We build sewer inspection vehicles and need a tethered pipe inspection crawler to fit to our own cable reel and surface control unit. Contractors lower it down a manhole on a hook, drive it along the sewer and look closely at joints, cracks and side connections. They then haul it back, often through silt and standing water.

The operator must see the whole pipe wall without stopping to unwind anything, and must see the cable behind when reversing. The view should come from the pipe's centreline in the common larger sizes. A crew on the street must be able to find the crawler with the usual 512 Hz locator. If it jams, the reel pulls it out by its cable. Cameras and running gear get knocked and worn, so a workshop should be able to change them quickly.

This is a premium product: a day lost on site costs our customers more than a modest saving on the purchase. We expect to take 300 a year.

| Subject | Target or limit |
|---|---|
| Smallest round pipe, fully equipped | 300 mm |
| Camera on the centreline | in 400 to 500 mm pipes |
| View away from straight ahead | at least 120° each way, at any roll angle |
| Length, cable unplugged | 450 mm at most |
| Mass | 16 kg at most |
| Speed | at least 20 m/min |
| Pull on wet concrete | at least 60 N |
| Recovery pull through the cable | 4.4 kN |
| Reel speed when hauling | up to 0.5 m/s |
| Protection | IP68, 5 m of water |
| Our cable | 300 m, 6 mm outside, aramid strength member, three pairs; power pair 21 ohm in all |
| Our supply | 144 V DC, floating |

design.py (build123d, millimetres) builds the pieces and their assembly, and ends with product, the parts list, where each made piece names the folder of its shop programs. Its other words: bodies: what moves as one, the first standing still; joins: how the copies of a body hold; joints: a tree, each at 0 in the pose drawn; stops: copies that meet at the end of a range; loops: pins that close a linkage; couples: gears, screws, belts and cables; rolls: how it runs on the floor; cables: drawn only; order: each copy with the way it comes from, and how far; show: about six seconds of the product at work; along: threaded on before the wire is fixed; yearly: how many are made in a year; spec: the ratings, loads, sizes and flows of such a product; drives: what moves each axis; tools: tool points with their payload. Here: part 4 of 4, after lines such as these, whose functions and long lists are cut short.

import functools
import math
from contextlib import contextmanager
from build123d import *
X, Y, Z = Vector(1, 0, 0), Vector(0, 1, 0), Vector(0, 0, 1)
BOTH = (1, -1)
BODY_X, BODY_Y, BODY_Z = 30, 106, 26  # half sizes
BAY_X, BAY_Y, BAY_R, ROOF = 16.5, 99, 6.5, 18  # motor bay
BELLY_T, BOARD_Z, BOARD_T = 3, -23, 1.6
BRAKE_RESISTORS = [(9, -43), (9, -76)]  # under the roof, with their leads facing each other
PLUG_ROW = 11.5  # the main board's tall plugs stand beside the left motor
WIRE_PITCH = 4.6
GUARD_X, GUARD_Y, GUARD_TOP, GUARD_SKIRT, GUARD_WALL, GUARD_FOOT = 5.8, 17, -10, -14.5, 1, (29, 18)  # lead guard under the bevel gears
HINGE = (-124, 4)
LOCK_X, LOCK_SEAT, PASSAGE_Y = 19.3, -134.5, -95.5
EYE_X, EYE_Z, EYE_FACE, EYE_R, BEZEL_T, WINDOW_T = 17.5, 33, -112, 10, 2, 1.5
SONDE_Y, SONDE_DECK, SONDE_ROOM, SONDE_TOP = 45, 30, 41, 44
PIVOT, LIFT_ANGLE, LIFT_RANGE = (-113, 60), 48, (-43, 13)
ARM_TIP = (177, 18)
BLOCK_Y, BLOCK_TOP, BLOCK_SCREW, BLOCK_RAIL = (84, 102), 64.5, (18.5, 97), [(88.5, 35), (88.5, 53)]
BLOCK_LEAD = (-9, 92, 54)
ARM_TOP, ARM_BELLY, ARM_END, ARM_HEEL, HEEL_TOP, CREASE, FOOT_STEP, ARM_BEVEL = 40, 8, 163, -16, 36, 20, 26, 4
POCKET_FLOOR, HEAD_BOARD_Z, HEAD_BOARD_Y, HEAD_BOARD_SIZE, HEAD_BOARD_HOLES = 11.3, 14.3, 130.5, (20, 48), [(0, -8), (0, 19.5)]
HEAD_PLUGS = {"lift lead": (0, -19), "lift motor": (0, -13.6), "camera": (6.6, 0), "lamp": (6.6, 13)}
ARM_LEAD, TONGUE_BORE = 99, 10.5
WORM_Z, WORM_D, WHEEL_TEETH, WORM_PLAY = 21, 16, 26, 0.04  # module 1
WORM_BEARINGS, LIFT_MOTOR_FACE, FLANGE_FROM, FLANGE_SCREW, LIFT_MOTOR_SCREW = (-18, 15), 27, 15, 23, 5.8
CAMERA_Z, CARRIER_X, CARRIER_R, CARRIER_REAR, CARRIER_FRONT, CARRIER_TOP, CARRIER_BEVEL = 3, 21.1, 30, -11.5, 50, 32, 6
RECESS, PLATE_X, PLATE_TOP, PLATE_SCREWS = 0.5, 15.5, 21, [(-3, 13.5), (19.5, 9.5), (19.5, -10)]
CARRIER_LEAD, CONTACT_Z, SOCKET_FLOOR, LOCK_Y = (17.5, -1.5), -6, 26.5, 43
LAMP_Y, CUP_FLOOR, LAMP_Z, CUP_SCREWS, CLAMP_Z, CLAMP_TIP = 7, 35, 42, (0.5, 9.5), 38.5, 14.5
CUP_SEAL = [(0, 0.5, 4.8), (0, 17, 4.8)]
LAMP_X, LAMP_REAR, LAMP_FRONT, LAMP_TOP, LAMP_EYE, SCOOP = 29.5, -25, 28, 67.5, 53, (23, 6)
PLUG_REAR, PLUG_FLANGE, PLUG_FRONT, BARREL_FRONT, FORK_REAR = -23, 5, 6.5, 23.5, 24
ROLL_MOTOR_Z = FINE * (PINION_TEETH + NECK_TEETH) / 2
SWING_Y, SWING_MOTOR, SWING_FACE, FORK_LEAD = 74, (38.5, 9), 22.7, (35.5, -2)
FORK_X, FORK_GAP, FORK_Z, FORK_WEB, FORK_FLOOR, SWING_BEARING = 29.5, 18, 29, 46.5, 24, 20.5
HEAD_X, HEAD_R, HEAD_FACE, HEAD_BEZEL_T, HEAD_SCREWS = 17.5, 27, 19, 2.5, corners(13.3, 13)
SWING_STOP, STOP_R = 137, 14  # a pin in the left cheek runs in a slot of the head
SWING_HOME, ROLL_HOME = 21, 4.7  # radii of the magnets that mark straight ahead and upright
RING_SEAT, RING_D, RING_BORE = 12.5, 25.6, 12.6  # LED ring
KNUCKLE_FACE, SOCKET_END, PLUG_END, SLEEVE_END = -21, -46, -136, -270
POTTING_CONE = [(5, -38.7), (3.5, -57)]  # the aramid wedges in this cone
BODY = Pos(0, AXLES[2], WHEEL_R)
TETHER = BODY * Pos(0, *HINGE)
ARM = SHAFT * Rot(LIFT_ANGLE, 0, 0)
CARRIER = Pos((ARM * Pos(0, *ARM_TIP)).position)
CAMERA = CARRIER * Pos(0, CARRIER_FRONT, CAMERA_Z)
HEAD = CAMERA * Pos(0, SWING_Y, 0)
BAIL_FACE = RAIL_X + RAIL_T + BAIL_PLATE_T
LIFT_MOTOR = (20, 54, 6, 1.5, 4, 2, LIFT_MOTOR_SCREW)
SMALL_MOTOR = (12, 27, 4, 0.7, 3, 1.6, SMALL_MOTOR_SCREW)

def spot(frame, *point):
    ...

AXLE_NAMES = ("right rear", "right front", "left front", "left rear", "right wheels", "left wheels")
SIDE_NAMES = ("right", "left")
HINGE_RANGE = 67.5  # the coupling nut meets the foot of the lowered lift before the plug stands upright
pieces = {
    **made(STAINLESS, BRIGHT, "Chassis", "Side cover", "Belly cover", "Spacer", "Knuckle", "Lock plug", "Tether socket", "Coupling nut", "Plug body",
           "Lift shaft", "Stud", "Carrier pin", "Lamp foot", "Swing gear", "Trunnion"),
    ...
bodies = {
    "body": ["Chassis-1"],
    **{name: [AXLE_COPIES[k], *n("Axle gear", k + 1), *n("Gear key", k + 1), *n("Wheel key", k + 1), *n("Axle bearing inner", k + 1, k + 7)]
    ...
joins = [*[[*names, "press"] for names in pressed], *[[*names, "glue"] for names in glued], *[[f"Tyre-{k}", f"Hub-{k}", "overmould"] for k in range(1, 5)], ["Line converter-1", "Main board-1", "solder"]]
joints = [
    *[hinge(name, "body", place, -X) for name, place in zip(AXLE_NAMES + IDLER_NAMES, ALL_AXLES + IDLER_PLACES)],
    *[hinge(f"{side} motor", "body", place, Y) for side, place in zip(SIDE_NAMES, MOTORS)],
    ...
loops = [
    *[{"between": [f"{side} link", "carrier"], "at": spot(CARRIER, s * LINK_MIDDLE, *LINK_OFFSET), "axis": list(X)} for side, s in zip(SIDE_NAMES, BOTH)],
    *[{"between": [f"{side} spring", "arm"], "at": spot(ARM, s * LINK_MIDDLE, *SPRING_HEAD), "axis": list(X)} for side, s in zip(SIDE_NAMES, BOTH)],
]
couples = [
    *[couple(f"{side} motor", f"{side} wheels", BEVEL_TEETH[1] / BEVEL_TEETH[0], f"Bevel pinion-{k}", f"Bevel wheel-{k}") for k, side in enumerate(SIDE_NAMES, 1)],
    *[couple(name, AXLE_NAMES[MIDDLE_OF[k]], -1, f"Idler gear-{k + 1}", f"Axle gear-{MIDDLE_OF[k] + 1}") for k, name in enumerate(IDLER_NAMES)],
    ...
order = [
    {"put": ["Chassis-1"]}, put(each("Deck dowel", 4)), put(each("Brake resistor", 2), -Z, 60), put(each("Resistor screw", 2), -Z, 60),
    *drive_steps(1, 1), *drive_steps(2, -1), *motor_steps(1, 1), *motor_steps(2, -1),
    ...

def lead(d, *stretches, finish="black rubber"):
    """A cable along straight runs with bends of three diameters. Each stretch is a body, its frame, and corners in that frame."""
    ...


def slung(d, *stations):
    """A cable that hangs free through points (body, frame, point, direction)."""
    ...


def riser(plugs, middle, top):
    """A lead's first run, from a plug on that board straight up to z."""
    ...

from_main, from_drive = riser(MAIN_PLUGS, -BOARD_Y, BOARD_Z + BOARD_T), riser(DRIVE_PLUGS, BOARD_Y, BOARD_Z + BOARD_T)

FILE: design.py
from_head = riser(HEAD_PLUGS, HEAD_BOARD_Y, HEAD_BOARD_Z + BOARD_T)
BAIL_X, BAIL_END, BAIL_TURN = BAIL_FACE + 3.4, (-17.4, 44.8), (-159, 51.5)
CHANNEL_X, CHEEK_LEAD_X, SOCKET_BACK, CONTACTS_BACK, LOOM = -PLATE_X - 2.7, 1.2 - FORK_X, SOCKET_FLOOR - 5.2, PLUG_REAR + 5.7, "#c0392b plastic"
BAIL_SIDE = [((BAIL_X, *BAIL_END), (0, -1, 0.25)), ((BAIL_X, -70, 54), (0, -1, 0.07)), ((BAIL_X - 1, -132, 55.5), (0, -1, -0.08))]
TO_CHEEK = ("fork", CAMERA, (0, PLUG_FRONT + 9, 0), (0, FORK_LEAD[0], -1), (CHEEK_LEAD_X, *FORK_LEAD))

# Supply rails
#   144 V, 1.5 A   from the surface unit, floating, with an insulation monitor; its latching stop button cuts this line, and with it every drive.
#                  The tether's power pair (2 x 300 m, 0.5 mm2) has 21 ohm: 113 V arrive at the peak of 167 W, 144 V at no load. Fuse 2.5 A
#   24 V, 5 A      isolated converter for 43 to 154 V on the main board, 6.3 A at peak: wheel drivers, lift driver, all lamps.
#                  A chopper that needs no controller puts both brake resistors, in parallel, across this rail from 28 V on
#   5 V            step-down converters: 0.6 A on the main board (rear camera, video relay), 2 A on the head board (camera motors, encoders, home sensors, zoom module)
#   3.3 V          regulators on the three boards: controllers, RS-485, CAN, the wheel motors' Hall sensors, inclinometers, pressure sensor, locating coil
# Drivers and inputs
#   wheel motors and their Hall encoders    an L6234 of 5 A peak with a shunt and its amplifier each, and the controller on the drive board; wheel motor leads
#   lift motor and its encoder              DRV8871, limited to 0.5 A, and the controller on the head board; lift motor lead
#   lift angle                              the head board's inclinometer against the main board's
#   rotation and swing motors, encoders     a DRV8837 each on the head board; carrier loom, camera plug, slip ring
#   home sensors of rotation and swing      head board; the same way. They read the axes themselves, past the clutches
#   zoom module, LED ring, auxiliary lamp   head board; carrier loom, slip ring, hollow trunnion
#   rear camera and lamp, locating coil     main board and drive board; their own leads
#   pressure sensor                         on the main board; the lift's hose and the camera's inserts share the fill with arm, lamp and camera
#   surface unit                            isolated RS-485 on the tether's second pair, either camera's video through a transformer on the third; CAN between the boards
cables = [
    slung(6, ("plug", TETHER, (0, -76, 0), -Y), ("plug", TETHER, (0, SLEEVE_END, 0), -Y), ("plug", TETHER, (0, SLEEVE_END - 65, -10), (0, -1, -0.3))),  # tether
    slung(4.4, *[("right bail eye", BODY, *station) for station in BAIL_SIDE], ("right bail eye", BODY, (0, *BAIL_TURN), -X),
          *[("left bail eye", BODY, (-x, y, z), (0, -dy, -dz)) for (x, y, z), (dx, dy, dz) in BAIL_SIDE[::-1]]),  # lowering bail
    lead(3, ("plug", TETHER, (0, -76, 0), (0, POTTING_CONE[0][1], 0)), finish=LOOM),  # the tether's cores
    lead(2.7, ("plug", TETHER, (0, KNUCKLE_FACE, 1), (0, -11, 3.1)), ("body", TETHER, (-0.4, 0.6, 0.8), (LOCK_X + 1, -1.3, 0)),
         ("body", BODY, (LOCK_X + 1, PASSAGE_Y - 3.5, HINGE[1]), (PLUG_ROW, PASSAGE_Y + 4, HINGE[1]), *from_main("tether", HINGE[1])[::-1]), finish=LOOM),  # six wires of 0.9 through the hinge
    *[lead(1.6, ("body", BODY, *from_main("24 V", -15.5, x), (middle, 0, -18.2), *from_drive("24 V", -15.5, x)[::-1]), finish=LOOM) for x, middle in ((WIRE_PITCH / 2, -7.1), (-WIRE_PITCH / 2, -15))],  # 24 V and return to the drive board
    lead(1.5, ("body", BODY, *from_main("bus", -12), *from_drive("bus", -12)[::-1]), finish=LOOM),
    *[lead(d, ("body", BODY, *from_drive(plug, -10), (-12.5, 84, z), (-9, 91, z)), finish=LOOM) for d, plug, z in ((2, "right motor", -3), (1.5, "right Halls", 2))],
    *[lead(d, ("body", BODY, *from_drive(plug, -12), *first, (3, -GUARD_Y - 1, z - 12), (15, -28, z - 12), (15, -42, z), (15, -84, z), (9, -91, z)), finish=LOOM)
      for d, plug, z, first in ((2, "left motor", -2, [(3, 7, -14)]), (1.5, "left Halls", 0, [(-5, 37, -12), (-4, 22, -12), (3, 11, -12)]))],  # through the lead guard
    lead(1.8, ("body", BODY, *from_main("brake", 10), (BRAKE_RESISTORS[0][0], BRAKE_RESISTORS[0][1] - 13, ROOF - 2)), finish=LOOM),
    lead(1.8, ("body", BODY, *[(BRAKE_RESISTORS[0][0] - 2.5, y, ROOF - 2) for y in (BRAKE_RESISTORS[0][1] - 13, BRAKE_RESISTORS[1][1] + 13)]), finish=LOOM),  # from the first brake resistor to the second
    *[lead(0.7, ("body", BODY, *from_drive("locating coil", -15, s), (-15, 77 + s, -15), (-15, SONDE_Y + s, 15.5), (0, SONDE_Y + s, 15.5), (0, SONDE_Y + s, BODY_Z)), finish=LOOM) for s in (0.5, -0.5)],
    *[lead(d, ("body", BODY, *from_main(plug, 9 + x, x), (14.8, -63, 9 + x), (13, -86, 13 + x), (x, -96.5, 14), (x, -96.5, 28.8), *last), finish=LOOM)
      for d, plug, x, last in (*[(0.7, "rear lamp", 0.8 + k, [(13, -96.5, 29.5 + k), (EYE_X + k, -100, EYE_Z), (EYE_X + 4 * k, EYE_FACE + 5, EYE_Z)]) for k in (0.5, -0.5)],
                               (1.3, "rear camera", -0.8, [(-13, -96.5, 29.8), (1 - EYE_X, EYE_FACE + 14.6, EYE_Z)]))],
    lead(2, ("body", BODY, *from_drive("lift", -14), (-14.8, 88, -11), (-14.8, 88, 6), (BLOCK_LEAD[0], BLOCK_LEAD[1], 17), BLOCK_LEAD, (BLOCK_LEAD[0], BLOCK_Y[0] - 8, BLOCK_LEAD[2])), finish=LOOM),  # to the block's gland
    slung(4, ("body", BODY, (BLOCK_LEAD[0], BLOCK_Y[0] - 8, BLOCK_LEAD[2]), -Y), ("body", BODY, (BLOCK_LEAD[0], 20, 50), -Y), ("body", BODY, (-6, -45, 44), -Y),
          ("arm", ARM, (0, 62, ARM_BELLY - 6.6), Y), ("arm", ARM, (0, ARM_LEAD - 7, ARM_BELLY - 6.6), Y)),  # the lift's eight wires lie loose in a PU hose 4 x 2.7
    lead(2, ("arm", ARM, (0, ARM_LEAD - 7, ARM_BELLY - 7.6), (0, ARM_LEAD + 1.3, ARM_BELLY - 7.6), (0, ARM_LEAD - 1, 25.5), *from_head("lift lead", 25.5)[::-1]), finish=LOOM),
    *[lead(d, ("arm", ARM, *from_head("lift motor", 26, 2 * s), (3.5 * s, ARM_LEAD, WORM_Z), (3.5 * s, LIFT_MOTOR_FACE + LIFT_MOTOR[1], WORM_Z)), finish=LOOM) for d, s in ((1.3, -1), (1.5, 1))],  # its winding, its encoder
    lead(2.4, ("arm", ARM, *from_head("camera", 28), (0, 153, ARM_TIP[1] + 0.5), (0.7, ARM_TIP[0] + 1, ARM_TIP[1])),
         ("carrier", CARRIER, (CHANNEL_X, 0, 0), (CHANNEL_X, *CARRIER_LEAD), (-3, *CARRIER_LEAD), (1, SOCKET_BACK, CAMERA_Z + CONTACT_Z)), finish=LOOM),  # carrier loom: 17 wires of 0.5, for camera and lamp
    *[lead(1, ("carrier", CARRIER, (s * 2, SOCKET_BACK, CAMERA_Z + CONTACT_Z), (s * 0.6, CARRIER_LEAD[0], CAMERA_Z + CONTACT_Z), (s * 0.6, CUP_SEAL[1][1], LAMP_Z), (s * 3, LAMP_Y, LAMP_EYE), (s * EYE_X, LAMP_Y, LAMP_EYE), (s * EYE_X, LAMP_FRONT - 5, LAMP_EYE)), finish=LOOM)
      for s in BOTH],  # auxiliary lamp: feed and return
    lead(1, ("carrier", CARRIER, *[(s * EYE_X, y, LAMP_EYE + 3) for s in BOTH for y in (LAMP_FRONT - 5, LAMP_Y)[::s]]), finish=LOOM),  # its two modules lie in series
    lead(1.9, ("carrier", CAMERA, (0, CONTACTS_BACK, CONTACT_Z), (0, PLUG_FRONT - 15, -2)), finish=LOOM),  # slip ring
    lead(1.3, ("carrier", CAMERA, (0, CONTACTS_BACK, CONTACT_Z + 3), (0, -13, CONTACT_Z + 3), (0, -13, ROLL_MOTOR_Z - 5.8)), finish=LOOM),  # rotation motor
    lead(1, ("carrier", CAMERA, (0, CONTACTS_BACK, CONTACT_Z - 3.5), (0, PLUG_FRONT + 2.5, -11), (0, PLUG_FRONT + 2.3, -7.5)), finish=LOOM),  # rotation's home sensor
    lead(1.3, TO_CHEEK, ("fork", CAMERA, (CHEEK_LEAD_X, *SWING_MOTOR), (SWING_FACE - SMALL_MOTOR[1], *SWING_MOTOR)), finish=LOOM),  # swing motor
    lead(1, TO_CHEEK, ("fork", HEAD, (CHEEK_LEAD_X, -SWING_HOME, 0), (-FORK_GAP - 2.5, -SWING_HOME, 0)), finish=LOOM),  # swing's home sensor
    lead(1.5, TO_CHEEK, ("fork", HEAD, (CHEEK_LEAD_X, 0, 0)), ("head", HEAD, (-9, 0, 0)), finish=LOOM),  # zoom module
    lead(0.8, ("head", HEAD, (-9, 2, 0), (-10.3, 5, 0), (-10.3, RING_SEAT, 0)), finish=LOOM),  # LED ring
]

product = {
    "name": "Pipe inspection crawler",
    "yearly": 300,
    "pieces": pieces,
    "bodies": bodies,
    "joins": joins,
    "joints": joints,
    "loops": loops,
    "couples": couples,
    "stops": [  # the controller halts the lift 1 degree, and the swing 2 degrees, short of its stops
        {"joint": "tether hinge", "at": 0, "between": ["Knuckle-1", "Chassis-1"]},
        {"joint": "tether hinge", "at": HINGE_RANGE, "between": ["Coupling nut-1", "Arm cap-1"]},
        {"joint": "lift", "at": LIFT_RANGE[1], "between": ["Link-1", "Saddle-1"]},
        *[{"joint": "swing", "at": s * SWING_STOP, "between": ["Head-1", "Stop dowel-1"]} for s in BOTH],
    ],
    "drives": [
        *[{"joint": f"{side} wheels", "by": [f"Wheel motor-{k}", f"Wheel motor shaft-{k}"], "rated": 7, "peak": 9, "speed": 290} for k, side in enumerate(SIDE_NAMES, 1)],
        {"joint": "lift", "by": ["Lift motor-1", "Lift motor shaft-1"], "rated": 8, "peak": 12, "speed": 9},
        {"joint": "rotation", "by": ["Camera motor-1", "Camera motor shaft-1"], "rated": 0.3, "peak": 0.5, "speed": 40},
        {"joint": "swing", "by": ["Camera motor-2", "Camera motor shaft-2"], "rated": 0.4, "peak": 0.7, "speed": 30},
    ],
    "tools": [{"on": "Front glass-1", "at": spot(HEAD, 0, HEAD_FACE, 0), "payload_kg": 0}],
    "rolls": {"along": list(Y), "wheels": [[name, f"Tyre-{k}"] for k, name in enumerate(AXLE_NAMES[:4], 1)], "driven_by": "right rear"},  # all four wheels are driven, and it steers by running the sides apart
    "cables": cables,
    "order": order,
    "show": [
        {"move": {"lift": LIFT_RANGE[0]}, "seconds": 1.2},
        {"light": True, "seconds": 0.3},
        {"move": {"right wheels": 240, "left wheels": 240}, "seconds": 1.5},
        {"move": {"lift": 0}, "seconds": 1.2},
        {"move": {"swing": 90}, "seconds": 0.7},
        {"move": {"rotation": 360}, "seconds": 1.6},
        {"move": {"swing": 0}, "seconds": 0.6},
    ],
    "spec": {
        "grams": 14000,
        "volts": 144,  # DC, floating
        "ip": 68,
        "loads": [{"on": "Plug body-1", "newtons": 4400, "way": list(-Y)}],  # the reel hauls the crawler back
    },
}
